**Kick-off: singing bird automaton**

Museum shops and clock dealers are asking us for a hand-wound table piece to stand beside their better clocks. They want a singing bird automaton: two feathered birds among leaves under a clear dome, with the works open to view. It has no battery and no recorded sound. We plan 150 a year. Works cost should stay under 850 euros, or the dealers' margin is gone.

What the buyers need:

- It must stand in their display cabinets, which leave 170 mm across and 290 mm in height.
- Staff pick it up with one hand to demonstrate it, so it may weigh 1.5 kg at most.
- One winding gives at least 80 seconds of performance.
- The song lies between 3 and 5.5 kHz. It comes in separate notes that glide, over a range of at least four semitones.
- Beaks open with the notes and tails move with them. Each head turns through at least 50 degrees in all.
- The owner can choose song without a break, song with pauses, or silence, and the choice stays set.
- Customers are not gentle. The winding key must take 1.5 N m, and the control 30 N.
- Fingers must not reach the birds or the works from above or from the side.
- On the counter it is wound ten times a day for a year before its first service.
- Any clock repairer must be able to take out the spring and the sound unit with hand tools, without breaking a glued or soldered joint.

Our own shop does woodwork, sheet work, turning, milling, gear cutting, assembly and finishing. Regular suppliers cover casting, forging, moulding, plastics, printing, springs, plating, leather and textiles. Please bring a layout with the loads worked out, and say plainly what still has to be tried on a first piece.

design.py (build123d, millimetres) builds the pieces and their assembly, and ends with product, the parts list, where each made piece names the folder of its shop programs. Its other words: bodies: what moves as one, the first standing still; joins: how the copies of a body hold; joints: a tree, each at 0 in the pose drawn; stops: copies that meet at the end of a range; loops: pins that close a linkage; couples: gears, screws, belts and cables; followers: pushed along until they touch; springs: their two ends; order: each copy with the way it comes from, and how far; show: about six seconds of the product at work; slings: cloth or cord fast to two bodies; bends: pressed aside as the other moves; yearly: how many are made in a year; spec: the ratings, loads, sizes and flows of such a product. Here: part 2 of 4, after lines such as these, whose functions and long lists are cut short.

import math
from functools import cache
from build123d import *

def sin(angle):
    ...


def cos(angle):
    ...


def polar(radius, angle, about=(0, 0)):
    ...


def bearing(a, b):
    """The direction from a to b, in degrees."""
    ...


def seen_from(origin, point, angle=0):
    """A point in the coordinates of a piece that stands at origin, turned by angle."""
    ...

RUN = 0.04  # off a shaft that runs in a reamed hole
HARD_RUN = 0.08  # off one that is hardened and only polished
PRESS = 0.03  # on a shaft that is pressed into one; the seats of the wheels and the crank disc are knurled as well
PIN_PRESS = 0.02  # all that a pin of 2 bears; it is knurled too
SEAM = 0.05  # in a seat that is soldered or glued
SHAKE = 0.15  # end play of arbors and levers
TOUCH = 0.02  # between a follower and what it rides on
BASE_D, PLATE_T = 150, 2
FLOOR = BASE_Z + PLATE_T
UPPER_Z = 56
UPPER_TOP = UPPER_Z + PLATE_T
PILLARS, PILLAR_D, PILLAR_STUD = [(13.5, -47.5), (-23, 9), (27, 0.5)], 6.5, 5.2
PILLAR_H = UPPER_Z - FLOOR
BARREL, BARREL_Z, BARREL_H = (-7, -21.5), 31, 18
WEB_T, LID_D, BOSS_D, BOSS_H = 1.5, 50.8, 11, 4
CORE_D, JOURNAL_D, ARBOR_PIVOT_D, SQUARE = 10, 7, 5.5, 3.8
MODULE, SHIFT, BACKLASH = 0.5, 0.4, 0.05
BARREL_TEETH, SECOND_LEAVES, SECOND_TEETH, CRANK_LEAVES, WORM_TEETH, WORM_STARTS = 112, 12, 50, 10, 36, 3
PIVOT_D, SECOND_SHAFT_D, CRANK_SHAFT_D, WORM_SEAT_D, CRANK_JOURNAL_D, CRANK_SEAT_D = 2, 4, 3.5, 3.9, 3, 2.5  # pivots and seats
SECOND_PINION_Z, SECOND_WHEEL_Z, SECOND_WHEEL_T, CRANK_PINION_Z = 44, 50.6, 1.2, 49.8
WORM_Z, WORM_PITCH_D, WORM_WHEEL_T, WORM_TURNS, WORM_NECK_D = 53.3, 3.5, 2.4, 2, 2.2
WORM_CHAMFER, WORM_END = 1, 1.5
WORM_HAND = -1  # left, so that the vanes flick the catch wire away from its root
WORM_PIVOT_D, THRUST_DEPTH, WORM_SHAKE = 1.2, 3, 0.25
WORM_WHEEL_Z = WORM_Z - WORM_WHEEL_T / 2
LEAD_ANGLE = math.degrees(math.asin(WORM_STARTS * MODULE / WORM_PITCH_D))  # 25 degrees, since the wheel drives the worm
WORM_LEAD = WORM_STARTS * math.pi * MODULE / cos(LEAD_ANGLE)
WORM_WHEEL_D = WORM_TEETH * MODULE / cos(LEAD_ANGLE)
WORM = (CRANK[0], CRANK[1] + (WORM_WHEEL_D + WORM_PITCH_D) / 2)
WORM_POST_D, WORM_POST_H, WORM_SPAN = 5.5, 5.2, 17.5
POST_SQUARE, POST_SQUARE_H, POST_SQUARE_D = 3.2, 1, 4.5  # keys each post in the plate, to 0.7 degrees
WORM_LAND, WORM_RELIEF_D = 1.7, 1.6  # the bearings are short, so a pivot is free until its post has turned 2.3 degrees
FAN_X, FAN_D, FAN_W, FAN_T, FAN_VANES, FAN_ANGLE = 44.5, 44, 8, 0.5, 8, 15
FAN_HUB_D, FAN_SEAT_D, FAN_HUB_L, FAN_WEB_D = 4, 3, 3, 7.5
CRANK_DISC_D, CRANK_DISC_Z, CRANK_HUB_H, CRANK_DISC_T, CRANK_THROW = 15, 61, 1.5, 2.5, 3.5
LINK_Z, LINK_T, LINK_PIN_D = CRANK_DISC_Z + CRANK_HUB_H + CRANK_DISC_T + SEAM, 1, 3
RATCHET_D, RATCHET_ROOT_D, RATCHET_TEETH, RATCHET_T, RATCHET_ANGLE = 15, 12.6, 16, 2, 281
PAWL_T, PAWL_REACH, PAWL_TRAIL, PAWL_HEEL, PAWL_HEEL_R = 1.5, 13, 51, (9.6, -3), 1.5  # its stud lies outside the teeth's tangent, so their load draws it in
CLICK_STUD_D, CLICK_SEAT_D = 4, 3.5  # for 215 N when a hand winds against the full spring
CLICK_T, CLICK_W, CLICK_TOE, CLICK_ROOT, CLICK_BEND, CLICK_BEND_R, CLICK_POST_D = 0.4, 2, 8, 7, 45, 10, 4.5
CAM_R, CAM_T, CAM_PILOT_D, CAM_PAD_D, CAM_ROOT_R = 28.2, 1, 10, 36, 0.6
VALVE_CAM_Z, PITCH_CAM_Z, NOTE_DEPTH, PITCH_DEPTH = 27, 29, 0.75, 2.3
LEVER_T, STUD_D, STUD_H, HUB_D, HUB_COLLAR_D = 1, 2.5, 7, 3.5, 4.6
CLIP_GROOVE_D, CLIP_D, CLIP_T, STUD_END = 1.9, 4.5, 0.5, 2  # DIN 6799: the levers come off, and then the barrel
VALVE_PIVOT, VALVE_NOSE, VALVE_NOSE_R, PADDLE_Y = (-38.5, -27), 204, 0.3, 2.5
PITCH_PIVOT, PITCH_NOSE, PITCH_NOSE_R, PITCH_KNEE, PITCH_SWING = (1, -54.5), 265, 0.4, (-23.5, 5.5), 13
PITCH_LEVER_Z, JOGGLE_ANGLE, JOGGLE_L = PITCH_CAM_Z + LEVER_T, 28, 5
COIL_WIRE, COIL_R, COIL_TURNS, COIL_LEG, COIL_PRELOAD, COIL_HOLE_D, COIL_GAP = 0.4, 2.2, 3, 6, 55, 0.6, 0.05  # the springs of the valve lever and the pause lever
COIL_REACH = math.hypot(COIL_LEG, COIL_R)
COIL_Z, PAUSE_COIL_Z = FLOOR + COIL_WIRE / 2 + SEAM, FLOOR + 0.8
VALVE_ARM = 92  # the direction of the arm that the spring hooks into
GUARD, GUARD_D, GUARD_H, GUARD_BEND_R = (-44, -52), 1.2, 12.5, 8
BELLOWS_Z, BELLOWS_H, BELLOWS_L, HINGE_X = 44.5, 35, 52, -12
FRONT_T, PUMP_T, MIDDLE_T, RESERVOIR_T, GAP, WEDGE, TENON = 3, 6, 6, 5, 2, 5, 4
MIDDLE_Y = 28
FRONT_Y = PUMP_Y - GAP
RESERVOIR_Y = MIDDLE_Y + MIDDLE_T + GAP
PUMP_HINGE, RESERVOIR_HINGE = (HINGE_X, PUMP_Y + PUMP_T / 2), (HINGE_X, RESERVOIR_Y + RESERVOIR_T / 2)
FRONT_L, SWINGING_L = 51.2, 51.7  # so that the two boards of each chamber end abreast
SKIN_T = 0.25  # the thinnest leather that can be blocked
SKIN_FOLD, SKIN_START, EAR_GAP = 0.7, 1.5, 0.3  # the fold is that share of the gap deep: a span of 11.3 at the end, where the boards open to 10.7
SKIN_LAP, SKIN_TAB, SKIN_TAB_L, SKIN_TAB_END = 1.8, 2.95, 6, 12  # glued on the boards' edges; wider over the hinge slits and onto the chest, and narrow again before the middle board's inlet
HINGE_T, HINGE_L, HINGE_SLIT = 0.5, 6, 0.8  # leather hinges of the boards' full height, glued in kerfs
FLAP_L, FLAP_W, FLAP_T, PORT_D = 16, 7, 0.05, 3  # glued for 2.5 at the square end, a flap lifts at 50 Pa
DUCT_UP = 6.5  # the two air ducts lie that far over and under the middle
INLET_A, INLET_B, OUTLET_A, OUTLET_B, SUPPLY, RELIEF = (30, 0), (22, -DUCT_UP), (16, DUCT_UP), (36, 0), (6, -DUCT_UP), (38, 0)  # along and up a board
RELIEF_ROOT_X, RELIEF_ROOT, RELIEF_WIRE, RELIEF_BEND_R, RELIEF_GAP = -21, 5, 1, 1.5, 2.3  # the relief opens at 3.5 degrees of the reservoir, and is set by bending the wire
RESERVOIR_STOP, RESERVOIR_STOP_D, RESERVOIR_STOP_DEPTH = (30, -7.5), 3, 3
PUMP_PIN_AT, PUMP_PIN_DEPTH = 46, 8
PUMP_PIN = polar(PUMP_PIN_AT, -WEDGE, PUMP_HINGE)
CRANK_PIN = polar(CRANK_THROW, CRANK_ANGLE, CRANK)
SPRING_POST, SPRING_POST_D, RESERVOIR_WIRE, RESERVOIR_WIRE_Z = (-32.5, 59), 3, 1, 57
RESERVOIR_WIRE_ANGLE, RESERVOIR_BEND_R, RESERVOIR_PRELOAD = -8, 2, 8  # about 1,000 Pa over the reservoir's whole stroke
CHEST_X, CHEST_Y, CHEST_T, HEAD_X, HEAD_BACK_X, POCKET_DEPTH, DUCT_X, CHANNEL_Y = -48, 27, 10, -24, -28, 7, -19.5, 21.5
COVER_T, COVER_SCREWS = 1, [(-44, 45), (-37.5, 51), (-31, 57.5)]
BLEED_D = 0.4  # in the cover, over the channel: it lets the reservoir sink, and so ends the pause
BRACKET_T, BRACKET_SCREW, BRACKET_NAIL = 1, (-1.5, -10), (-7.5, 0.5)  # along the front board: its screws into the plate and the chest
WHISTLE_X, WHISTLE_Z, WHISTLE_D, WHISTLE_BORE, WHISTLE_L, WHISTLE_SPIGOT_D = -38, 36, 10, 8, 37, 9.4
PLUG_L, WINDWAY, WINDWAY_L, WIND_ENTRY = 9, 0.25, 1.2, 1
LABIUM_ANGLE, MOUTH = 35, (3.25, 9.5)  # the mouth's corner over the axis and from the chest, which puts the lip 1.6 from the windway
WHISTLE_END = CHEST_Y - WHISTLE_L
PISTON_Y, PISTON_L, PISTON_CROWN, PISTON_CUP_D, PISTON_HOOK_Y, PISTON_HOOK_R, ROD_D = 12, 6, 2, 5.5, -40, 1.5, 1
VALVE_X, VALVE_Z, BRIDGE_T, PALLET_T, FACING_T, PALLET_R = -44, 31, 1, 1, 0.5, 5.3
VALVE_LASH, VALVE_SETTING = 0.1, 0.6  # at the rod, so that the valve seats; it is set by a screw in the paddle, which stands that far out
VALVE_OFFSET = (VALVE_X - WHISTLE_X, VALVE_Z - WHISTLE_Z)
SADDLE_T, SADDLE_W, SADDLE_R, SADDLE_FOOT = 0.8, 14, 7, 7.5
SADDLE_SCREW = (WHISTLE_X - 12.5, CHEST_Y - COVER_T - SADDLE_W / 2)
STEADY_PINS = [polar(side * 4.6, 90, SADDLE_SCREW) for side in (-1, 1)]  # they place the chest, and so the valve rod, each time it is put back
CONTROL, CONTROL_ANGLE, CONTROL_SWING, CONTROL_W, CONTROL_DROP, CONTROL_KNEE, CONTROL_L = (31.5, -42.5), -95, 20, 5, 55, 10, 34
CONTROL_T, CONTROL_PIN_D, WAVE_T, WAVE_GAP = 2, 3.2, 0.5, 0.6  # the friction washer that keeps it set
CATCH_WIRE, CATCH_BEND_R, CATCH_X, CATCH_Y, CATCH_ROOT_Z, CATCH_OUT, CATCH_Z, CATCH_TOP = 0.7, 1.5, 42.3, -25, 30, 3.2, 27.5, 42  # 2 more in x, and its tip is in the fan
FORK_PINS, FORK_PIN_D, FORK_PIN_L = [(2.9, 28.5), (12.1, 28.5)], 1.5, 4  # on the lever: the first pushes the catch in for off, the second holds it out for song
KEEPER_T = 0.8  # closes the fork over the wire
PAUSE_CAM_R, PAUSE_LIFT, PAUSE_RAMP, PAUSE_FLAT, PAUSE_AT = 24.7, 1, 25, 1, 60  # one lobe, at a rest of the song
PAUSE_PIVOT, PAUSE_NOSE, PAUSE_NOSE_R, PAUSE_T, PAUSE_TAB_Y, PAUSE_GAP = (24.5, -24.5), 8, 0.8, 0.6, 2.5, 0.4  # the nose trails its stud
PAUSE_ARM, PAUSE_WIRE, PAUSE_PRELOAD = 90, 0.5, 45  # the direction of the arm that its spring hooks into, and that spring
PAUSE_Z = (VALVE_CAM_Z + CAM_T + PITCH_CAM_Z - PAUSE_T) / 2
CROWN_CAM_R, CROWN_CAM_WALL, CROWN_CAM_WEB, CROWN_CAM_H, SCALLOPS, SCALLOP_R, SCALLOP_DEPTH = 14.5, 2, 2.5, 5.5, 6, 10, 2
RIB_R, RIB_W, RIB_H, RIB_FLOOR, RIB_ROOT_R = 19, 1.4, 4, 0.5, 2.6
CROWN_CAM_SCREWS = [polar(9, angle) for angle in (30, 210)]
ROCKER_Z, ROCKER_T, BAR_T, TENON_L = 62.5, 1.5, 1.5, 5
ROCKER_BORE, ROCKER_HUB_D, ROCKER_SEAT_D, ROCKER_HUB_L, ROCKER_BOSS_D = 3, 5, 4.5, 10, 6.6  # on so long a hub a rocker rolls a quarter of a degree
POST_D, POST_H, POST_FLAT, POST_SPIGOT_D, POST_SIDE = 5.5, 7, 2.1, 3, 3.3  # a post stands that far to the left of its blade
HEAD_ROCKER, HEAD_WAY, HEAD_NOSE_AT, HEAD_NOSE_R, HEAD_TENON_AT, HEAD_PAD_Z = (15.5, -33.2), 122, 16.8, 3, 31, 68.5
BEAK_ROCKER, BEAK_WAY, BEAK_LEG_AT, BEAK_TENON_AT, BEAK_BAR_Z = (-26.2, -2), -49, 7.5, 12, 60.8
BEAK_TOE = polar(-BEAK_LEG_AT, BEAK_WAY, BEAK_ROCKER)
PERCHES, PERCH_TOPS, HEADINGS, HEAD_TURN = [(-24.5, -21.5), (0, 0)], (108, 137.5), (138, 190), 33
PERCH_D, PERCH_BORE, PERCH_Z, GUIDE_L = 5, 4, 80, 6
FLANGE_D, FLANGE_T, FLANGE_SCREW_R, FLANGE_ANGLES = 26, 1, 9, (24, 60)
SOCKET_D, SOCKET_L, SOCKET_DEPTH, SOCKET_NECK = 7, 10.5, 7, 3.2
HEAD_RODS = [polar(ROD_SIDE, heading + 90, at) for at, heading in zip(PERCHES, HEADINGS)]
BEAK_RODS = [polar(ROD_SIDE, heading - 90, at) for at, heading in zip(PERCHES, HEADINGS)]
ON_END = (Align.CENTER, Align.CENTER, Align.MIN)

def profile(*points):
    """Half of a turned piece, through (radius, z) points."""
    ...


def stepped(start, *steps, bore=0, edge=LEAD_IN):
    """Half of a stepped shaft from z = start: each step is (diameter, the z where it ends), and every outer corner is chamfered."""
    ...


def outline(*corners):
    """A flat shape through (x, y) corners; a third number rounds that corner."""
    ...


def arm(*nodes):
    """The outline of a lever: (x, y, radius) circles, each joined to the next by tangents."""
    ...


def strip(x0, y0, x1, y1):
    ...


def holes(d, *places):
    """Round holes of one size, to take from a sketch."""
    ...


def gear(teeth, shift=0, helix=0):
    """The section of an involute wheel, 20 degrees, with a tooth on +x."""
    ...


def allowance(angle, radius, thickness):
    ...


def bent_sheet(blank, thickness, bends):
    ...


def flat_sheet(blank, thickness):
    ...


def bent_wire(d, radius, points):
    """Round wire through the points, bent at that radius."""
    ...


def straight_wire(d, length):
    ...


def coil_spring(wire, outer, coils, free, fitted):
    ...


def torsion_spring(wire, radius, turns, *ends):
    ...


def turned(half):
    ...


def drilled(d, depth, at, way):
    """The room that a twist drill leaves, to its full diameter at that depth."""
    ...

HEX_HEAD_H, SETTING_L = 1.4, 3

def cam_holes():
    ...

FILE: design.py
PAUSE_CAM_T = PITCH_CAM_Z - VALVE_CAM_Z - CAM_T


def make_pause_cam():
    """Lies between the two song cams, and spaces them."""
    top, half = PAUSE_CAM_R + PAUSE_LIFT, PAUSE_FLAT / 2
    lobe = outline((top, -half, 1), (top, half, 1), polar(4, 90 + PAUSE_RAMP, (top, half)), polar(4, -90 - PAUSE_RAMP, (top, -half)))
    return flat_sheet(holes(2 * PAUSE_CAM_R, (0, 0)) + lobe.moved(Rot(0, 0, PAUSE_NOSE - PAUSE_AT)) - cam_holes(), PAUSE_CAM_T)


def crown_cam_blank():
    inner = CROWN_CAM_R - CROWN_CAM_WALL
    return turned(profile((BOSS_D / 2, 0), (RIB_R, 0), (RIB_R, RIB_FLOOR + 0.2), (CROWN_CAM_R + 0.2, RIB_H), (CROWN_CAM_R + 0.2, CROWN_CAM_H), (inner, CROWN_CAM_H), (inner, CROWN_CAM_WEB), (BOSS_D / 2, CROWN_CAM_WEB)))


def rib_bay():
    """The open bay between two ribs, about +x."""
    half = 180 / SCALLOPS
    corner = half - math.degrees(math.asin((RIB_W / 2 + RIB_ROOT_R) / (CROWN_CAM_R + RIB_ROOT_R)))
    with BuildSketch() as bay:
        with BuildLine():
            ThreePointArc(*[polar(CROWN_CAM_R, side * corner) for side in (-1, 0, 1)])
            feet = [polar(RIB_ROOT_R, side * (half + 90), polar(CROWN_CAM_R + RIB_ROOT_R, side * corner)) for side in (-1, 1)]
            for side, foot in zip((-1, 1), feet):
                RadiusArc(polar(CROWN_CAM_R, side * corner), foot, side * RIB_ROOT_R)
            Polyline(feet[0], polar(8, -half, feet[0]), polar(8, half, feet[1]), feet[1])
        make_face()
    return bay.sketch


def make_crown_cam():
    """Its scalloped rim lifts the head rocker six times a turn. It slips over the barrel's boss, and two screws drive it."""
    with BuildPart() as cam:
        add(crown_cam_blank())
        extrude(holes(2.2, *CROWN_CAM_SCREWS), CROWN_CAM_WEB, mode=Mode.SUBTRACT)
        for k in range(SCALLOPS):
            turn = Rot(0, 0, 360 * k / SCALLOPS)
            extrude(rib_bay().moved(turn * Pos(0, 0, RIB_FLOOR)), CROWN_CAM_H, dir=(0, 0, 1), mode=Mode.SUBTRACT)
            with Locations(turn * Pos(CROWN_CAM_R - 2, 0, CROWN_CAM_H - SCALLOP_DEPTH + SCALLOP_R) * Rot(0, -90, 0)):
                Cylinder(SCALLOP_R, 6, mode=Mode.SUBTRACT)
    return cam.part


def make_ratchet_wheel():
    step = 360 / RATCHET_TEETH
    with BuildPart() as wheel:
        with BuildSketch():
            add(outline(*[corner for k in range(RATCHET_TEETH) for corner in (polar(RATCHET_ROOT_D / 2, k * step), polar(RATCHET_D / 2, k * step), polar(RATCHET_D / 2, k * step + 2.5))]))
            Rectangle(SQUARE, SQUARE, mode=Mode.SUBTRACT)
        extrude(amount=RATCHET_T)
    return wheel.part


def make_pawl():
    """Drawn about its stud, with the ratchet wheel's centre toward -x and +y."""
    pivot, waist, root = polar(PAWL_REACH, -PAWL_TRAIL), (8.4, -5.6), RATCHET_ROOT_D / 2
    with BuildPart() as pawl:
        with BuildSketch(Pos(-pivot[0], -pivot[1])):
            add(arm((*pivot, 3.3), (*waist, 1.7), (*PAWL_HEEL, PAWL_HEEL_R)))
            add(outline((root + 0.06, -0.06), (root + 1.3, -3.2), waist, PAWL_HEEL, (9, -0.06)))
            add(holes(CLICK_STUD_D, pivot), mode=Mode.SUBTRACT)
        extrude(amount=PAWL_T)
    return pawl.part


def make_click_stud():
    shoulder = PAWL_T + SHAKE
    with BuildPart() as stud:
        revolve(stepped(-PLATE_T, (CLICK_SEAT_D + PRESS, 0), (CLICK_STUD_D - RUN, shoulder), (5.5, shoulder + 1), (2.8, 8.5), edge=0.2), Axis.Z)
        with Locations((0, 0, 9)):
            Sphere(1.7)
    return stud.part


CLICK_ARC = allowance(CLICK_BEND, CLICK_BEND_R, CLICK_T)
CLICK_BENDS = [((CLICK_TOE + CLICK_ARC / 2, CLICK_W + 1), (CLICK_TOE + CLICK_ARC / 2, -1), CLICK_BEND, CLICK_BEND_R)]


def click_spring_blank():
    return strip(0, 0, CLICK_TOE + CLICK_ARC + CLICK_ROOT, CLICK_W)


def make_click_spring():
    return bent_sheet(click_spring_blank(), CLICK_T, CLICK_BENDS)


CLICK_POST_H = 2.4


def click_post_blank():
    return turned(stepped(-PLATE_T, (3 + PRESS, 0), (CLICK_POST_D, CLICK_POST_H)))


def make_click_post():
    with BuildPart() as post:
        add(click_post_blank())
        with Locations((0, 0, CLICK_POST_H - CLICK_W)):
            Box(2 * CLICK_POST_D, CLICK_T + SEAM, CLICK_POST_H, align=ON_END, mode=Mode.SUBTRACT)
    return post.part


# ================================================================ Train and governor

def make_second_arbor():
    wheel, top = SECOND_WHEEL_Z - FLOOR, PILLAR_H - SHAKE
    with BuildPart() as arbor:
        revolve(stepped(-PLATE_T, (PIVOT_D - RUN, 0), (SECOND_SHAFT_D, wheel), (SECOND_SHAFT_D + PRESS, top), (PIVOT_D - RUN, top + PLATE_T + 0.4)), Axis.Z)
        extrude(gear(SECOND_LEAVES, SHIFT).moved(Pos(0, 0, wheel)), SECOND_WHEEL_Z - SECOND_PINION_Z, dir=(0, 0, -1))
    return arbor.part


def make_second_wheel():
    with BuildPart() as wheel:
        extrude(gear(SECOND_TEETH, -SHIFT), SECOND_WHEEL_T, dir=(0, 0, 1))
        revolve(stepped(SECOND_WHEEL_T / 2, (8, 4)), Axis.Z)
        Cylinder(SECOND_SHAFT_D / 2, 4, align=ON_END, mode=Mode.SUBTRACT)
    return wheel.part


def make_crank_arbor():
    wheel, disc = WORM_WHEEL_Z - FLOOR, CRANK_DISC_Z - FLOOR
    with BuildPart() as arbor:
        revolve(stepped(-PLATE_T, (PIVOT_D - RUN, 0), (CRANK_SHAFT_D, wheel - 1), (WORM_SEAT_D + PRESS, PILLAR_H - SHAKE), (CRANK_JOURNAL_D - RUN, disc),
                        (CRANK_SEAT_D + PRESS, disc + CRANK_HUB_H + CRANK_DISC_T - 0.2)), Axis.Z)
        extrude(gear(CRANK_LEAVES, SHIFT).moved(Pos(0, 0, wheel)), WORM_WHEEL_Z - CRANK_PINION_Z, dir=(0, 0, -1))
    return arbor.part


WORM_WHEEL_TWIST = WORM_HAND * math.degrees(2 * WORM_WHEEL_T * sin(LEAD_ANGLE) / cos(LEAD_ANGLE) / WORM_WHEEL_D)


def worm_wheel_blank():
    return turned(stepped(0, (WORM_WHEEL_D + 2 * MODULE, WORM_WHEEL_T), bore=WORM_SEAT_D, edge=0))


def make_worm_wheel():
    with BuildPart() as wheel:
        add(Solid.extrude_linear_with_rotation(gear(WORM_TEETH, helix=LEAD_ANGLE).face(), (0, 0, 0), (0, 0, WORM_WHEEL_T), WORM_WHEEL_TWIST))
        Cylinder(WORM_SEAT_D / 2, WORM_WHEEL_T, align=ON_END, mode=Mode.SUBTRACT)
    return wheel.part


WORM_TIP_R, WORM_ROOT_R, WORM_L = WORM_PITCH_D / 2 + MODULE, WORM_PITCH_D / 2 - 1.25 * MODULE, WORM_TURNS * WORM_LEAD
WORM_SHOULDER = (WORM_SPAN - WORM_POST_D) / 2 - WORM_SHAKE
THRUST_BALL_AT = (WORM_SPAN - WORM_POST_D) / 2 + THRUST_DEPTH - 0.3 * WORM_PIVOT_D  # from the worm's middle; it lies in the drill's cone


def worm_gap(r):
    """The width of the worm's groove along its axis, at that radius."""
    return WORM_LEAD / WORM_STARTS / 2 + 2 * BACKLASH + 2 * (r - WORM_PITCH_D / 2) * math.tan(math.radians(20)) / cos(LEAD_ANGLE)


def worm_blank():
    """The thread's ends are chamfered to its root, so no sliver of it is left."""
    half = WORM_L / 2
    with BuildPart() as blank:
        revolve(stepped(WORM_PIVOT_D / 2 + TOUCH - THRUST_BALL_AT, (WORM_PIVOT_D - HARD_RUN, -WORM_SHOULDER), (WORM_NECK_D, WORM_SHOULDER), (WORM_PIVOT_D - HARD_RUN, FAN_X - WORM[0] + WORM_END), edge=0.1), Axis.Z)
        revolve(profile((0, -half), (WORM_NECK_D / 2, -half), (WORM_TIP_R, WORM_CHAMFER - half), (WORM_TIP_R, half - WORM_CHAMFER), (WORM_NECK_D / 2, half), (0, half)), Axis.Z)
    return blank.part


def make_worm():
    """Three starts, left-handed; at z = 0 one groove lies toward -y."""
    corners = [(WORM_ROOT_R, -1), (WORM_TIP_R + 0.1, -1), (WORM_TIP_R + 0.1, 1), (WORM_ROOT_R, 1)]
    groove = Solid.sweep(profile(*[(r, side * worm_gap(r) / 2) for r, side in corners]).face(), Wire(Edge.make_helix(WORM_LEAD, WORM_LEAD, WORM_PITCH_D / 2, lefthand=WORM_HAND < 0)), is_frenet=True)
    with BuildPart() as worm:
        add(worm_blank())
        for k in range(-2, 2):
            for start in range(-90, 270, 360 // WORM_STARTS):
                add(groove.moved(Pos(0, 0, k * WORM_LEAD) * Rot(0, 0, start)), mode=Mode.SUBTRACT)
    return worm.part


def worm_post_blank():
    return turned(stepped(-WORM_POST_H, (WORM_POST_D, 0), (POST_SQUARE_D, POST_SQUARE_H), (2.3, POST_SQUARE_H + 1.4), (3, PILLAR_STUD)))


def keyed_post(*bores):
    """Hangs under the upper plate by a square and a stud; the bores go across it."""
    with BuildPart() as post:
        add(worm_post_blank())
        with BuildSketch():
            Circle(WORM_POST_D)
            Rectangle(POST_SQUARE - RUN, POST_SQUARE - RUN, mode=Mode.SUBTRACT)
        extrude(amount=POST_SQUARE_H, mode=Mode.SUBTRACT)
        for bore in bores:
            add(drilled(*bore), mode=Mode.SUBTRACT)
    return post.part


WORM_POST_BORES = [(d, depth, (-WORM_POST_D / 2, 0, WORM_Z - UPPER_Z), (1, 0, 0)) for d, depth in ((WORM_RELIEF_D, WORM_POST_D - WORM_LAND), (WORM_PIVOT_D, WORM_POST_D + 1))]
THRUST_BORE = (WORM_PIVOT_D, THRUST_DEPTH, (WORM_POST_D / 2, 0, WORM_Z - UPPER_Z), (-1, 0, 0))


def make_worm_post():
    return keyed_post(*WORM_POST_BORES)


def make_thrust_post():
    """Its blind hole holds the ball and the worm's short pivot."""
    return keyed_post(THRUST_BORE)


def make_fan_hub():
    return turned(stepped(-FAN_HUB_L, (FAN_HUB_D, 0), (FAN_SEAT_D - SEAM, 1.5), bore=WORM_PIVOT_D))


SPOKE_W, VANE_ROOT = 1.6, 6
VANE_LINE = SPOKE_W / 2 + allowance(90, FAN_T, FAN_T) / 2
FAN_BENDS = [(polar(VANE_LINE, at + 90, polar(VANE_ROOT - 0.2, at)), polar(VANE_LINE, at + 90, polar(FAN_D / 2 + 0.5, at)), 90, FAN_T) for at in range(0, 360, 360 // FAN_VANES)]


def fan_blank():
    """A star of spokes, each with a flap that is folded up to make a vane."""
    tip, flat = math.sqrt((FAN_D / 2) ** 2 - (SPOKE_W / 2 + 2 * FAN_T) ** 2), 2 * VANE_LINE - SPOKE_W / 2
    wide = flat + FAN_W - 2 * FAN_T
    with BuildSketch() as star:
        Circle(FAN_WEB_D / 2)
        with PolarLocations(0, FAN_VANES):
            add(outline((0, -SPOKE_W / 2), (tip, -SPOKE_W / 2), (tip, wide), (wide + 3, wide), (VANE_ROOT, VANE_ROOT - 3), (VANE_ROOT, SPOKE_W / 2), (0, SPOKE_W / 2)))
        Circle(FAN_SEAT_D / 2, mode=Mode.SUBTRACT)
    return star.sketch


def make_fan():
    return bent_sheet(fan_blank(), FAN_T, FAN_BENDS)


def crank_disc_blank():
    return turned(stepped(0, (4.5, CRANK_HUB_H), (CRANK_DISC_D, CRANK_HUB_H + CRANK_DISC_T), bore=CRANK_SEAT_D))


def make_crank_disc():
    with BuildPart() as disc:
        add(crank_disc_blank())
        extrude(holes(2, (CRANK_THROW, 0)), CRANK_HUB_H + CRANK_DISC_T, mode=Mode.SUBTRACT)
    return disc.part


CRANK_BUSH_H = LINK_T + 1


def make_crank_bush():
    """The crank's pin, screwed on so that the link comes off and frees the bellows."""
    return turned(stepped(0, (LINK_PIN_D - RUN, LINK_T + SHAKE), (5.5, CRANK_BUSH_H), bore=2.1, edge=0.2))


def make_pump_link():
    length = math.dist(CRANK_PIN, PUMP_PIN)
    return flat_sheet(arm((0, 0, 3.2), (6, 0, 1.8), (length - 6, 0, 1.8), (length, 0, 3.2)) - holes(LINK_PIN_D, (0, 0), (length, 0)), LINK_T)


def make_pump_pin():
    """Its shank passes between the two skins' laps."""
    collar = LINK_Z - BELLOWS_Z - BELLOWS_H / 2 - SKIN_T
    return turned(stepped(0.5 - PUMP_PIN_DEPTH, (PIVOT_D - SEAM, 0), (4, collar), (LINK_PIN_D - RUN, collar + 3)))


# ================================================================ Control

CONTROL_BENDS = [(polar(4, CONTROL_ANGLE + 90, polar(CONTROL_KNEE, CONTROL_ANGLE)), polar(4, CONTROL_ANGLE - 90, polar(CONTROL_KNEE, CONTROL_ANGLE)), -CONTROL_DROP, CONTROL_T)]


def control_lever_blank():
    with BuildSketch() as lever:
        with Locations(Rot(0, 0, CONTROL_ANGLE)):
            add(outline((0, -CONTROL_W / 2), (CONTROL_KNEE + 6, -CONTROL_W / 2), (CONTROL_L, -1.6, 1), (CONTROL_L, 1.6, 1), (CONTROL_KNEE + 6, CONTROL_W / 2), (0, CONTROL_W / 2)))
        Circle(4)
        add(arm((0, 0, 2.5), (*FORK_PINS[0], 2.3), (*FORK_PINS[1], 2.3)))  # the arm under the catch wire
        add(holes(FORK_PIN_D, *FORK_PINS), mode=Mode.SUBTRACT)
        Circle(CONTROL_PIN_D / 2, mode=Mode.SUBTRACT)
    return lever.sketch


def make_control_lever():
    return bent_sheet(control_lever_blank(), CONTROL_T, CONTROL_BENDS)


CONTROL_BUSH_H = CONTROL_T + WAVE_GAP + 1.3


def make_control_bush():
    """The lever's pivot; its flange holds the wave washer down on the lever."""
    return turned(stepped(0, (CONTROL_PIN_D - RUN, CONTROL_T + WAVE_GAP), (7, CONTROL_BUSH_H), bore=2.1))


def make_fork_keeper():
    """Pushed on over both fork pins, so that the catch wire can't hop out."""
    return flat_sheet(arm(*[(*place, 1.8) for place in FORK_PINS]) - holes(FORK_PIN_D, *FORK_PINS), KEEPER_T)


def on_reservoir(along, out, z):
    """A point that far along the reservoir board and out from its inner face."""
    return (*polar(out - RESERVOIR_T / 2, WEDGE + 90, polar(along, WEDGE, RESERVOIR_HINGE)), z)


CATCH_PATH = [on_reservoir(SWINGING_L - 6, CATCH_OUT, CATCH_ROOT_Z), on_reservoir((CATCH_X - on_reservoir(0, CATCH_OUT, 0)[0]) / cos(WEDGE), CATCH_OUT, CATCH_ROOT_Z),
              (CATCH_X, FRONT_Y, CATCH_Z), (CATCH_X, CATCH_Y, CATCH_Z), (CATCH_X, CATCH_Y, CATCH_TOP)]


def from_start(path):
    return [Vector(point) - Vector(path[0]) for point in path]


def make_catch_wire():
    """The full reservoir or the control lever swings its tip into the fan; it gives way to the vanes until they have slowed, then holds one."""
    return bent_wire(CATCH_WIRE, CATCH_BEND_R, from_start(CATCH_PATH))


PAUSE_TAB = seen_from(PAUSE_PIVOT, (CATCH_X + CATCH_WIRE / 2 + PAUSE_GAP - PAUSE_T + allowance(90, PAUSE_T, PAUSE_T) / 2, PAUSE_TAB_Y))
PAUSE_BENDS = [(polar(2.5, 90, PAUSE_TAB), polar(2.5, -90, PAUSE_TAB), -90, PAUSE_T)]


def pause_lever_blank():
    """Its tab holds the catch wire out of the fan until the pause cam's lobe lifts the nose."""
    x, y = PAUSE_TAB
    with BuildSketch() as lever:
        add(arm((0, 0, 2), (*on_cam(PAUSE_PIVOT, PAUSE_CAM_R + 3, PAUSE_NOSE - 2), 1.2), (*on_cam(PAUSE_PIVOT, PAUSE_CAM_R + PAUSE_NOSE_R + TOUCH, PAUSE_NOSE), PAUSE_NOSE_R)))
        add(arm((0, 0, 1.4), (*polar(13, PAUSE_ARM), 1.3), (x - 3.5, y - 0.5, 1.3)))
        add(strip(x - 4, y - 2, x + 2.3, y + 2))
        Circle(2.9)
        add(holes(HUB_D, (0, 0)) + holes(COIL_HOLE_D, polar(COIL_REACH, PAUSE_ARM)), mode=Mode.SUBTRACT)
    return lever.sketch


def make_pause_lever():
    return bent_sheet(pause_lever_blank(), PAUSE_T, PAUSE_BENDS)


PAUSE_LEVER_SPRING = (PAUSE_WIRE, COIL_R, COIL_TURNS, -1, (COIL_LEG, 2.5), (COIL_LEG, PAUSE_Z + PAUSE_T + 0.8 - PAUSE_COIL_Z))


def make_pause_lever_spring():
    """Round the lever's hub: one tip stands in the base, the other in the lever."""
    return torsion_spring(*PAUSE_LEVER_SPRING)


# ================================================================ Bellows. Boards are drawn flat: x from the hinge, y up, the back face on z = 0.

def board_blank(start, end):
    return strip(start, -BELLOWS_H / 2, end, BELLOWS_H / 2)


def make_front_board():
    return flat_sheet(board_blank(HEAD_X - HINGE_X, FRONT_L) - holes(PORT_D + 1, INLET_A) - holes(2.2, BRACKET_NAIL), FRONT_T)


def swinging_board(thickness):
    """With a kerf in the middle of its end, for the hinge."""
    with BuildPart() as board:
        extrude(board_blank(HINGE_SLIT, SWINGING_L), thickness)
        with Locations((0, 0, thickness / 2)):
            Box(2 * HINGE_L, 2 * BELLOWS_H, HINGE_T + SEAM, mode=Mode.SUBTRACT)
    return board.part


def make_pump_board():
    with BuildPart() as board:
        add(swinging_board(PUMP_T))
        add(drilled(PIVOT_D, PUMP_PIN_DEPTH, (PUMP_PIN_AT, BELLOWS_H / 2, PUMP_T / 2), (0, -1, 0)), mode=Mode.SUBTRACT)
    return board.part


MIDDLE_DUCTS = [  # depth, mouth, direction: three ducts inside the board, then the port that each opens to
    (OUTLET_A[0] + TENON, (-TENON, DUCT_UP, MIDDLE_T / 2), (1, 0, 0)), (SUPPLY[0] + TENON, (-TENON, -DUCT_UP, MIDDLE_T / 2), (1, 0, 0)),
    (BELLOWS_H / 2 - DUCT_UP, (INLET_B[0], -BELLOWS_H / 2, MIDDLE_T / 2), (0, 1, 0)),
    (MIDDLE_T / 2, (*OUTLET_A, 0), (0, 0, 1)), (MIDDLE_T / 2, (*SUPPLY, 0), (0, 0, 1)), (MIDDLE_T / 2, (*INLET_B, MIDDLE_T), (0, 0, -1))]
DUCT_DS = [PORT_D] * 3 + [PORT_D - 0.2] * 3
STOP_SEAT = (RESERVOIR_STOP_D + 0.1, RESERVOIR_STOP_DEPTH, (*RESERVOIR_STOP, 0), (0, 0, 1))


def make_middle_board():
    with BuildPart() as board:
        extrude(board_blank(-TENON, BELLOWS_L) - holes(PORT_D + 1, OUTLET_B), MIDDLE_T)
        for d, duct in zip(DUCT_DS, MIDDLE_DUCTS):
            add(drilled(d, *duct), mode=Mode.SUBTRACT)
        add(drilled(*STOP_SEAT), mode=Mode.SUBTRACT)
    return board.part


RESERVOIR_STOP_L = RESERVOIR_STOP_DEPTH + GAP + (RESERVOIR_STOP[0] - RESERVOIR_STOP_D / 2) * sin(WEDGE) / cos(WEDGE) - TOUCH


def make_reservoir_stop():
    """A peg inside the reservoir, on which the empty one rests."""
    return straight_wire(RESERVOIR_STOP_D, RESERVOIR_STOP_L)


CATCH_SEAT = (CATCH_WIRE + SEAM, 6.3, (SWINGING_L, CATCH_ROOT_Z - BELLOWS_Z, RESERVOIR_T - CATCH_OUT), (-1, 0, 0))


def make_reservoir_board():
    with BuildPart() as board:
        add(swinging_board(RESERVOIR_T))
        extrude(holes(PORT_D, RELIEF), RESERVOIR_T, mode=Mode.SUBTRACT)
        add(drilled(*CATCH_SEAT), mode=Mode.SUBTRACT)
    return board.part


def half_gap(x):
    """From the middle plane of a chamber to either board, that far from the hinge."""
    return GAP / 2 + x * sin(WEDGE / 2) / cos(WEDGE / 2)


SKIN_END, FOLD_SLOPE = BELLOWS_L + TOUCH, 2 * SKIN_FOLD
FOLD_LEG = math.hypot(1, FOLD_SLOPE)  # leather for each millimetre of the gap
SKIN_EDGE = [(x, half_gap(x) + lap) for x, lap in ((-SKIN_TAB_L, SKIN_TAB), (SKIN_TAB_L, SKIN_TAB), (SKIN_TAB_END, SKIN_LAP), (SKIN_END + SKIN_T, SKIN_LAP))]

def side_fold(out):
    """The room outside the upper fold, that far out from the leather's inner face; it runs out short of the hinge."""
    top = BELLOWS_H / 2
    with BuildPart() as fold:
        for x in (0, SKIN_END + 1):
            with BuildSketch(Plane.YZ.offset(x)):
                valley = top + out * FOLD_LEG - FOLD_SLOPE * half_gap(x)
                add(outline((0, valley), *[(side * (top + 1 - valley) / FOLD_SLOPE, top + 1) for side in (1, -1)]))
        loft(ruled=True)
        split(bisect_by=Plane((SKIN_START, 0, top), z_dir=(1, 0, 2)).offset(out))
    return fold.part


def end_fold(out):
    """The same for the fold down the chamber's end."""
    valley = SKIN_END + out * FOLD_LEG - FOLD_SLOPE * half_gap(SKIN_END)
    with BuildPart() as fold:
        extrude(outline((valley, 0), *[(SKIN_END + 1, side * (SKIN_END + 1 - valley) / FOLD_SLOPE) for side in (1, -1)]), BELLOWS_H, both=True)
    return fold.part


def skin_room():
    """What a skin closes in, with the boards and the chest that it lies on."""
    with BuildPart() as block:
        extrude(strip(-2 * SKIN_TAB_L, -BELLOWS_H / 2, SKIN_END, BELLOWS_H / 2), BELLOWS_H / 2, both=True)
    with BuildPart() as room:
        add(block.part)
        add([side_fold(0), side_fold(0).mirror(Plane.XY)], mode=Mode.SUBTRACT)
        add(block.part & end_fold(-EAR_GAP))  # inside the ears
        add(end_fold(0), mode=Mode.SUBTRACT)
    return room.part


def make_skin():
    """One seamless band of leather round a chamber, from the chest over the boards' edges and back to the chest.
    The spare leather at each corner lies double against the end fold as an ear, unglued, and rolls out of it as the chamber opens."""
    with BuildPart() as whole:
        extrude(outline(*SKIN_EDGE, *[(x, -y) for x, y in SKIN_EDGE[::-1]]), BELLOWS_H / 2 + SKIN_T, both=True)
    with BuildPart() as skin:
        add(whole.part)
        add([side_fold(SKIN_T), side_fold(SKIN_T).mirror(Plane.XY)], mode=Mode.SUBTRACT)
        add(whole.part & end_fold(-EAR_GAP - SKIN_T))  # the ears
        add(end_fold(SKIN_T), mode=Mode.SUBTRACT)
        add(skin_room(), mode=Mode.SUBTRACT)
    return skin.part


HINGE_BENDS = [((0, BELLOWS_H), (0, -BELLOWS_H), WEDGE, 1)]


def hinge_blank():
    return board_blank(SEAM - TENON, HINGE_L - SEAM)


def make_hinge():
    """Fills both kerfs from top to bottom, and so parts the rooms on its two sides."""
    return bent_sheet(hinge_blank(), HINGE_T, HINGE_BENDS)


def make_flap():
    """Film, glued along its square end, that lies over a port."""
    return flat_sheet(outline((FLAP_W / 2 - FLAP_L, -FLAP_W / 2), (FLAP_W / 2, -FLAP_W / 2, 2), (FLAP_W / 2, FLAP_W / 2, 2), (FLAP_W / 2 - FLAP_L, FLAP_W / 2)), FLAP_T)


RELIEF_PATH = [*[(RELIEF_ROOT_X, RESERVOIR_Y + RESERVOIR_T + side * RELIEF_ROOT, BELLOWS_Z) for side in (-1, 1)],
               *[on_reservoir(RELIEF[0], out, BELLOWS_Z) for out in (RESERVOIR_T + 5.5, RELIEF_GAP)]]


def make_relief_wire():
    """Stands in the chest; its tip reaches through the full reservoir's board and lifts the flap inside."""
    return bent_wire(RELIEF_WIRE, RELIEF_BEND_R, from_start(RELIEF_PATH))


RESERVOIR_PATH = [(*polar(-3.5, RESERVOIR_WIRE_ANGLE, SPRING_POST), RESERVOIR_WIRE_Z), (*polar(6, RESERVOIR_WIRE_ANGLE, SPRING_POST), RESERVOIR_WIRE_Z),
                  on_reservoir(30, RESERVOIR_T + RESERVOIR_WIRE / 2 - 0.12, RESERVOIR_WIRE_Z), on_reservoir(33, RESERVOIR_T + 2, RESERVOIR_WIRE_Z)]


def make_reservoir_spring():
    return bent_wire(RESERVOIR_WIRE, RESERVOIR_BEND_R, from_start(RESERVOIR_PATH))


def spring_post_blank():
    return turned(stepped(-PLATE_T, (PIVOT_D + PIN_PRESS, 0), (SPRING_POST_D, RESERVOIR_WIRE_Z - FLOOR + 2.5)))


def make_spring_post():
    with BuildPart() as post:
        add(spring_post_blank())
        with Locations((0, 0, RESERVOIR_WIRE_Z - FLOOR)):
            Cylinder((RESERVOIR_WIRE + SEAM) / 2, 2 * SPRING_POST_D, rotation=(0, 90, 0), mode=Mode.SUBTRACT)
    return post.part


BRACKET_DROP = UPPER_TOP - BELLOWS_Z - BRACKET_NAIL[1]
BRACKET_LINE = -FRONT_T - 2 * BRACKET_T + allowance(90, BRACKET_T, BRACKET_T) / 2
BRACKET_BENDS = [((-12, BRACKET_LINE), (4, BRACKET_LINE), -90, BRACKET_T)]


def bracket_blank():
    """Lies on the upper plate and turns down in front of the bellows."""
    nail = (BRACKET_NAIL[0], BRACKET_LINE + allowance(90, BRACKET_T, BRACKET_T) / 2 + BRACKET_DROP - BRACKET_T)
    shape = outline((-5.5, -14, 2), (2.5, -14, 2), (2.5, nail[1] + 3.5, 2), (-11, nail[1] + 3.5, 2), (-11, 0, 1), (-5.5, 0, 1))
    return shape - holes(2.4, BRACKET_SCREW) - holes(2.2, nail)


def make_bracket():
    return bent_sheet(bracket_blank(), BRACKET_T, BRACKET_BENDS)


# ================================================================ Air chest, valve and whistle

def chest_plan():
    """The chest with the head that the boards fan out from; its origin is the middle of the hinge face on the cover's plane."""
    back, slant = RESERVOIR_Y + RESERVOIR_T, (HINGE_X - HEAD_X) * sin(2 * WEDGE) / cos(2 * WEDGE)
    corners = [(CHEST_X, CHEST_Y), (HEAD_X, CHEST_Y), (HEAD_X, FRONT_Y + slant), (HINGE_X, FRONT_Y), (HINGE_X, back), (HEAD_BACK_X, back), (HEAD_BACK_X, CHEST_Y + CHEST_T), (CHEST_X, CHEST_Y + CHEST_T)]
    return outline(*[(x - HINGE_X, y - CHEST_Y) for x, y in corners])


def in_chest(x, z):
    return (x - HINGE_X, z - BELLOWS_Z)


def pallet_shape(room=0):
    return arm((0, 0, PALLET_R + room), (*VALVE_OFFSET, 1.6 + room))


def chest_pocket():
    """The valve's room, in x and z, and the channel that feeds it."""
    port = in_chest(WHISTLE_X, WHISTLE_Z)
    return pallet_shape(0.3).moved(Pos(*port)) + arm((port[0], -DUCT_UP, 3), (HEAD_BACK_X - HINGE_X, -DUCT_UP, 3))


CHEST_GROOVES = [(MIDDLE_Y, MIDDLE_T), *[(y - HINGE_T / 2, HINGE_T) for _, y in (PUMP_HINGE, RESERVOIR_HINGE)]]  # for the middle board and both hinges: y, width
CHEST_HOLES = [  # diameter, depth, mouth, direction
    (PORT_D, HINGE_X - HEAD_BACK_X, (0, MIDDLE_Y + MIDDLE_T / 2 - CHEST_Y, -DUCT_UP), (-1, 0, 0)),
    (PORT_D, HINGE_X - DUCT_X, (0, MIDDLE_Y + MIDDLE_T / 2 - CHEST_Y, DUCT_UP), (-1, 0, 0)),
    (PORT_D - 0.2, MIDDLE_Y + MIDDLE_T / 2 - FRONT_Y, (DUCT_X - HINGE_X, FRONT_Y - CHEST_Y, DUCT_UP), (0, 1, 0)),
    (RELIEF_WIRE + SEAM, RELIEF_ROOT + 0.3, (RELIEF_ROOT_X - HINGE_X, RESERVOIR_Y + RESERVOIR_T - CHEST_Y, 0), (0, -1, 0)),
    *[(1.4, 7.2, (x - HINGE_X, 0, z - BELLOWS_Z), (0, 1, 0)) for x, z in COVER_SCREWS],
    (1.4, 9, (*polar(BRACKET_NAIL[0], -2 * WEDGE, (0, FRONT_Y - CHEST_Y)), BRACKET_NAIL[1]), (*polar(1, 90 - 2 * WEDGE), 0))]


def make_chest():
    with BuildPart() as chest:
        extrude(chest_plan(), BELLOWS_H / 2, both=True)
        extrude(chest_pocket().moved(Rot(90, 0, 0)), POCKET_DEPTH, dir=(0, 1, 0), mode=Mode.SUBTRACT)
        # the channel from the front chamber, which the front board covers
        extrude(arm((DUCT_X - HINGE_X, DUCT_UP, PORT_D / 2), (PORT_D, DUCT_UP, PORT_D / 2)).moved(Pos(0, CHANNEL_Y - CHEST_Y) * Rot(90, 0, 0)), CHEST_T, dir=(0, -1, 0), mode=Mode.SUBTRACT)
        for y, width in CHEST_GROOVES:
            extrude(strip(-TENON, y - CHEST_Y - SEAM / 2, 1, y - CHEST_Y + width + SEAM / 2), BELLOWS_H, both=True, mode=Mode.SUBTRACT)
        for hole in CHEST_HOLES:
            add(drilled(*hole), mode=Mode.SUBTRACT)
    return chest.part


def make_chest_cover():
    with BuildPart() as cover:
        with BuildSketch():
            add(outline(*[(*in_chest(x, BELLOWS_Z + up * BELLOWS_H / 2), 1) for x, up in ((CHEST_X, -1), (HEAD_X - 0.2, -1), (HEAD_X - 0.2, 1), (CHEST_X, 1))]))
            add(holes(WHISTLE_SPIGOT_D, in_chest(WHISTLE_X, WHISTLE_Z)), mode=Mode.SUBTRACT)
            add(holes(ROD_D + SEAM, in_chest(VALVE_X, VALVE_Z)), mode=Mode.SUBTRACT)
            add(holes(BLEED_D, in_chest(HEAD_BACK_X, BELLOWS_Z - DUCT_UP)), mode=Mode.SUBTRACT)
            add(holes(2.2, *[in_chest(*screw) for screw in COVER_SCREWS]), mode=Mode.SUBTRACT)
        extrude(amount=COVER_T)
    return cover.part


SADDLE_KNEE, SADDLE_ARCH = allowance(90, SADDLE_T, SADDLE_T), allowance(180, SADDLE_R, SADDLE_T)
SADDLE_LEG = WHISTLE_Z - FLOOR - 2 * SADDLE_T
SADDLE_X = WHISTLE_X - SADDLE_R - 2 * SADDLE_T
SADDLE_BENDS = [((x, SADDLE_W), (x, -SADDLE_W), angle, radius) for x, angle, radius in ((SADDLE_KNEE / 2, 90, SADDLE_T), (SADDLE_KNEE + SADDLE_LEG + SADDLE_ARCH / 2, -180, SADDLE_R))]


def saddle_blank():
    """Arches over the whistle's mouth, and its foot holds the chest to the base."""
    end, half = SADDLE_KNEE + SADDLE_LEG + SADDLE_ARCH + 6, SADDLE_W / 2
    foot = holes(2.4, (SADDLE_SCREW[0] - SADDLE_X, 0)) + holes(FORK_PIN_D + SEAM, *[seen_from((SADDLE_X, SADDLE_SCREW[1]), pin) for pin in STEADY_PINS])
    return outline((-SADDLE_FOOT, -half, 1), (end, -half), (end, half), (-SADDLE_FOOT, half, 1)) - foot


def make_saddle():
    return bent_sheet(saddle_blank(), SADDLE_T, SADDLE_BENDS)


def whistle_blank():
    return turned(stepped(0, (WHISTLE_SPIGOT_D - SEAM, COVER_T), (WHISTLE_D, WHISTLE_L), bore=WHISTLE_BORE, edge=0.1))


def make_whistle():
    """Along z from the chest; the mouth opens toward +y, and its ramp ends in the sharp lip."""
    with BuildPart() as tube:
        add(whistle_blank())
        with Locations(Pos(0, *MOUTH) * Rot(-LABIUM_ANGLE, 0, 0)):
            Box(2 * WHISTLE_D, WHISTLE_D, WHISTLE_D, align=(Align.CENTER, Align.MIN, Align.MIN), mode=Mode.SUBTRACT)
    return tube.part


def plug_blank():
    return turned(stepped(0, (WHISTLE_BORE - RUN, PLUG_L), edge=0.15))


def make_plug():
    with BuildPart() as plug:
        add(plug_blank())
        for depth, length in ((WINDWAY, PLUG_L), (WIND_ENTRY, PLUG_L - WINDWAY_L)):
            extrude(strip(-WHISTLE_D, WHISTLE_BORE / 2 - depth, WHISTLE_D, WHISTLE_D), length, mode=Mode.SUBTRACT)
    return plug.part


def make_piston():
    """A cup, in which its spring sits."""
    with BuildPart() as piston:
        revolve(stepped(0, (WHISTLE_BORE - RUN, PISTON_L), bore=ROD_D + SEAM, edge=0.2), Axis.Z)
        with Locations((0, 0, PISTON_L)):
            Hole(PISTON_CUP_D / 2, PISTON_L - PISTON_CROWN)
    return piston.part


PISTON_SPRING = (0.3, 5, 18, 24, PISTON_Y - PISTON_CROWN - WHISTLE_END)  # wire, outside, coils, free and fitted length


def make_piston_spring():
    """Draws the piston in, and so keeps the pitch lever on its cam."""
    return coil_spring(*PISTON_SPRING)


PISTON_PATH = [(WHISTLE_X, PISTON_Y, WHISTLE_Z), (WHISTLE_X, PISTON_HOOK_Y, WHISTLE_Z), (WHISTLE_X, PISTON_HOOK_Y, PITCH_LEVER_Z + 1.3)]


def make_piston_rod():
    return bent_wire(ROD_D, PISTON_HOOK_R, from_start(PISTON_PATH))


def make_rod_bridge():
    """A strip across the whistle's open end, which guides both rods and seats the piston's spring."""
    shape = arm((*polar(1.4 - WHISTLE_D / 2, bearing((0, 0), VALVE_OFFSET)), 1.4), (*VALVE_OFFSET, 1.6))
    return flat_sheet(shape - holes(ROD_D + 2 * SEAM, (0, 0), VALVE_OFFSET), BRIDGE_T)


VALVE_ROD_Y = VALVE_PIVOT[1] + PADDLE_Y + VALVE_SETTING + HEX_HEAD_H + VALVE_LASH
VALVE_ROD_L = CHEST_Y + POCKET_DEPTH - 2 - VALVE_ROD_Y
VALVE_SPRING = (0.2, 2.4, 8, 7, POCKET_DEPTH - PALLET_T - FACING_T)


def make_valve_rod():
    return straight_wire(ROD_D, VALVE_ROD_L)


def make_pallet():
    return flat_sheet(pallet_shape() - holes(ROD_D + SEAM, VALVE_OFFSET), PALLET_T)


def make_pallet_facing():
    return flat_sheet(pallet_shape() - holes(ROD_D + 0.2, VALVE_OFFSET), FACING_T)


def make_valve_spring():
    return coil_spring(*VALVE_SPRING)


# ================================================================ Song levers and rockers

def on_cam(pivot, radius, angle):
    return seen_from(pivot, polar(radius, angle, BARREL))


PADDLE_LINE = PADDLE_Y - 2 * LEVER_T + allowance(90, LEVER_T, LEVER_T) / 2
PADDLE_HOLE = (VALVE_X - VALVE_PIVOT[0], PADDLE_Y, VALVE_Z - VALVE_CAM_Z)
VALVE_BENDS = [((-8.2, PADDLE_LINE), (-3.2, PADDLE_LINE), 90, LEVER_T)]


def valve_lever_blank():
    """A nose on the cam, a paddle whose screw pushes the valve rod, and a long tail that pushes the beak rocker."""
    pad = polar(-1.3 - TOUCH, BEAK_WAY, seen_from(VALVE_PIVOT, BEAK_TOE))
    with BuildSketch() as lever:
        add(arm((0, 0, 2), (*on_cam(VALVE_PIVOT, CAM_R + 2.3, VALVE_NOSE), 1.3), (*on_cam(VALVE_PIVOT, CAM_R - NOTE_DEPTH + VALVE_NOSE_R + TOUCH, VALVE_NOSE), VALVE_NOSE_R)))
        add(arm((0, 0, 1.7), (*polar(15, VALVE_ARM), 1.4), (*polar(-5, BEAK_WAY + 90, pad), 1.3), (*polar(2, BEAK_WAY + 90, pad), 1.3)))
        add(outline((0, -2.8), (-7.6, -2.8, 1), (-7.6, 6.6, 1), (-3.5, 6.6, 1), (-3.5, 0), (0, 0)))
        Circle(2.9)
        add(holes(HUB_D, (0, 0)) + holes(COIL_HOLE_D, polar(COIL_REACH, VALVE_ARM)), mode=Mode.SUBTRACT)
    return lever.sketch


def make_valve_lever():
    with BuildPart() as lever:
        add(bent_sheet(valve_lever_blank(), LEVER_T, VALVE_BENDS))
        with Locations(PADDLE_HOLE):
            Cylinder(2 / 2, 3 * LEVER_T, rotation=(90, 0, 0), mode=Mode.SUBTRACT)
    return lever.part


PITCH_ELBOW = on_cam(PITCH_PIVOT, CAM_R + 2.4, PITCH_NOSE)
JOGGLE_WAY = bearing(PITCH_ELBOW, PITCH_KNEE)
PITCH_BENDS = [(polar(2.5, JOGGLE_WAY + 90, polar(along, JOGGLE_WAY, PITCH_ELBOW)), polar(2.5, JOGGLE_WAY - 90, polar(along, JOGGLE_WAY, PITCH_ELBOW)), angle, LEVER_T)
               for along, angle in ((4, JOGGLE_ANGLE), (4 + JOGGLE_L, -JOGGLE_ANGLE))]
PITCH_EYE = seen_from(PITCH_PIVOT, (WHISTLE_X, PISTON_HOOK_Y))
PITCH_EYE_WAY = 180 - PITCH_SWING / 2  # the crook is square to the rod at half stroke, so it does not push it aside


def pitch_lever_blank():
    """A joggle over the follower, and a crook at the far end that draws the piston rod out."""
    spread = lambda point: polar(JOGGLE_L * (1 - cos(JOGGLE_ANGLE)) - 0.11, JOGGLE_WAY, point)
    edge = 1.2 + ROD_D / 2 + TOUCH
    crook = [spread(polar(inward, PITCH_EYE_WAY - 90, polar(along, PITCH_EYE_WAY, PITCH_EYE))) for along, inward in ((-4, edge), (2.2, edge), (2.2, -0.8))]
    with BuildSketch() as lever:
        add(arm((0, 0, 2), (*PITCH_ELBOW, 1.4), (*spread(PITCH_KNEE), 1.4), (*crook[0], 1.2), (*crook[1], 1.2), (*crook[2], 0.9)))
        Circle(3.2)
        Circle(HUB_D / 2, mode=Mode.SUBTRACT)
    return lever.sketch


def make_pitch_lever():
    return bent_sheet(pitch_lever_blank(), LEVER_T, PITCH_BENDS)


def make_pitch_follower():
    """The steel nose that rides on the pitch cam, sweated under the brass lever."""
    nose = on_cam(PITCH_PIVOT, CAM_R - PITCH_DEPTH + PITCH_NOSE_R + TOUCH, PITCH_NOSE)
    return flat_sheet(arm((0, 0, 2), (*PITCH_ELBOW, 1.4), (*nose, PITCH_NOSE_R)) + holes(6.4, (0, 0)) - holes(HUB_D, (0, 0)), LEVER_T)


def lever_hub(lever_top):
    return turned(stepped(0, (HUB_D - SEAM, lever_top - FLOOR), (HUB_COLLAR_D, STUD_H - SHAKE), bore=STUD_D, edge=0.15))


def make_valve_hub():
    return lever_hub(VALVE_CAM_Z + LEVER_T)


def make_pitch_hub():
    return lever_hub(PITCH_LEVER_Z + LEVER_T)


def make_pause_hub():
    return lever_hub(PAUSE_Z + PAUSE_T)


def make_lever_stud():
    """Pressed up through the base as far as its head, before anything stands on it."""
    steps = [(4.5, -PLATE_T), (STUD_D + PIN_PRESS, 0), (STUD_D - RUN, STUD_H), (CLIP_GROOVE_D, STUD_H + CLIP_T + SEAM), (STUD_D - RUN, STUD_H + STUD_END)]
    return turned(stepped(-PLATE_T - 1, *steps, edge=0.1))


VALVE_LEVER_SPRING = (COIL_WIRE, COIL_R, COIL_TURNS, -1, (COIL_LEG, 2), (COIL_LEG, VALVE_CAM_Z + LEVER_T + 0.8 - COIL_Z))


def make_valve_lever_spring():
    """Round the lever's hub: one tip stands in the base, the other in the lever."""
    return torsion_spring(*VALVE_LEVER_SPRING)


GUARD_PATH = [(0, 0, -PLATE_T), (0, 0, 5), (0.8, -0.6, GUARD_H)]


def make_guard():
    """Keeps the pitch lever from swinging out in a knock."""
    return bent_wire(GUARD_D, GUARD_BEND_R, GUARD_PATH)


def rocker_post_blank():
    return turned(stepped(-PLATE_T, (POST_SPIGOT_D + PRESS, 0), (POST_D, POST_H)))


def make_rocker_post():
    """With a flat toward -y, on which the rocker screw's shoulder seats."""
    with BuildPart() as post:
        add(rocker_post_blank())
        extrude(strip(-POST_D, -POST_D, POST_D, -POST_FLAT), POST_H, mode=Mode.SUBTRACT)
        with Locations((0, 0, ROCKER_Z - UPPER_TOP)):
            Cylinder(2 / 2, 2 * POST_D, rotation=(90, 0, 0), mode=Mode.SUBTRACT)
    return post.part


ROCKER_SCREW_L, ROCKER_SCREW_NECK, ROCKER_SCREW_TOP, ROCKER_SCREW_SLOT = 4.6, 1.4, ROCKER_HUB_L + SHAKE + 1.5, (0.6, 0.7)


def rocker_screw_blank():
    return turned(stepped(-ROCKER_SCREW_L, (2, -ROCKER_SCREW_NECK), (1.5, 0), (ROCKER_BORE - RUN, ROCKER_HUB_L + SHAKE), (ROCKER_HUB_D, ROCKER_SCREW_TOP), edge=0.15))


def make_rocker_screw():
    """A shoulder screw, M2: the arbor of a rocker."""
    with BuildPart() as screw:
        add(rocker_screw_blank())
        with Locations((0, 0, ROCKER_SCREW_TOP)):
            Box(2 * ROCKER_HUB_D, ROCKER_SCREW_SLOT[0], 2 * ROCKER_SCREW_SLOT[1], mode=Mode.SUBTRACT)
    return screw.part


HUB_END = POST_SIDE - POST_FLAT - SHAKE / 2  # to the left of the blade's middle


def make_rocker_hub():
    return turned(stepped(0, (ROCKER_SEAT_D - SEAM, HUB_END + ROCKER_T / 2), (ROCKER_HUB_D, ROCKER_HUB_L), bore=ROCKER_BORE, edge=0.1))


def tenon(at, bar_z):
    return strip(at - TENON_L / 2, bar_z - ROCKER_Z, at + TENON_L / 2, bar_z + BAR_T - ROCKER_Z)


def make_head_rocker():
    """A blade whose belly rides on the crown cam."""
    top, nose = HEAD_PAD_Z - BAR_T - ROCKER_Z, (HEAD_NOSE_AT, BARREL_Z + BARREL_H + CROWN_CAM_H - SCALLOP_DEPTH + HEAD_NOSE_R + TOUCH - ROCKER_Z)
    end = HEAD_TENON_AT + TENON_L / 2 + 1
    with BuildPart() as rocker:
        with BuildSketch():
            add(outline((0, -2.4), (8, -2.4, 6), (nose[0] - HEAD_NOSE_R, nose[1]), (nose[0] + HEAD_NOSE_R, nose[1]), (24, 1.5, 6), (end, 1.5), (end, top), (24, top, 10), (0, 2.4)))
            add(holes(2 * HEAD_NOSE_R, nose) + holes(ROCKER_BOSS_D, (0, 0)) + tenon(HEAD_TENON_AT, HEAD_PAD_Z - BAR_T))
            Circle(ROCKER_SEAT_D / 2, mode=Mode.SUBTRACT)
        extrude(amount=ROCKER_T)
    return rocker.part


def make_beak_rocker():
    """Its leg hangs down beside the barrel to the valve lever's tail; the bar hangs under its other end."""
    under, toe, leg = BEAK_BAR_Z + BAR_T - ROCKER_Z, VALVE_CAM_Z - 0.6 - ROCKER_Z, -BEAK_LEG_AT
    end = BEAK_TENON_AT + TENON_L / 2 + 1
    with BuildPart() as rocker:
        with BuildSketch():
            add(outline((leg, toe), (leg + 1.8, toe), (leg + 2.8, -1.8, 1), (4, -1.8), (6.5, under), (end, under), (end, 2.4, 1), (leg, 2.4, 2)))
            add(holes(ROCKER_BOSS_D, (0, 0)) + tenon(BEAK_TENON_AT, BEAK_BAR_Z))
            Circle(ROCKER_SEAT_D / 2, mode=Mode.SUBTRACT)
        extrude(amount=ROCKER_T)
    return rocker.part


def mortise(at):
    return strip(at - (TENON_L + SEAM) / 2, -(ROCKER_T + SEAM) / 2, at + (TENON_L + SEAM) / 2, (ROCKER_T + SEAM) / 2)


def make_head_bar():
    """Lies across the head rocker's end, with a pad under each bird's head rod."""
    (low_x, low_y), (high_x, high_y) = [seen_from(HEAD_ROCKER, rod, HEAD_WAY) for rod in HEAD_RODS]
    shape = arm((high_x - 0.6, high_y, 1.5), (HEAD_TENON_AT, 0, 3.8), (low_x - 3.2, low_y - 5, 1.5), (low_x - 3.2, low_y + 0.7, 1.3), (low_x, low_y + 0.7, 1.5))
    return flat_sheet(shape - mortise(HEAD_TENON_AT), BAR_T)


BEAK_PADS = [seen_from(BEAK_ROCKER, rod, BEAK_WAY) for rod in BEAK_RODS]


def make_beak_bar():
    """Tapped for a setting screw under each bird's beak rod."""
    return flat_sheet(arm((*BEAK_PADS[1], 2.2), (BEAK_TENON_AT, 0, 3.8), (*BEAK_PADS[0], 2.2)) - mortise(BEAK_TENON_AT) - holes(2, *BEAK_PADS), BAR_T)


# ================================================================ Perches and rods

def perch(top):
    return turned(stepped(0, (PERCH_D, top - SOCKET_L + SOCKET_DEPTH - PERCH_Z), bore=PERCH_BORE, edge=0))


def make_low_perch():
    return perch(PERCH_TOPS[0])


def make_high_perch():
    return perch(PERCH_TOPS[1])


def make_flange():
    return flat_sheet(holes(FLANGE_D, (0, 0)) - holes(PERCH_D + SEAM, (0, 0)) - holes(2.2, (FLANGE_SCREW_R, 0), (-FLANGE_SCREW_R, 0)), FLANGE_T)
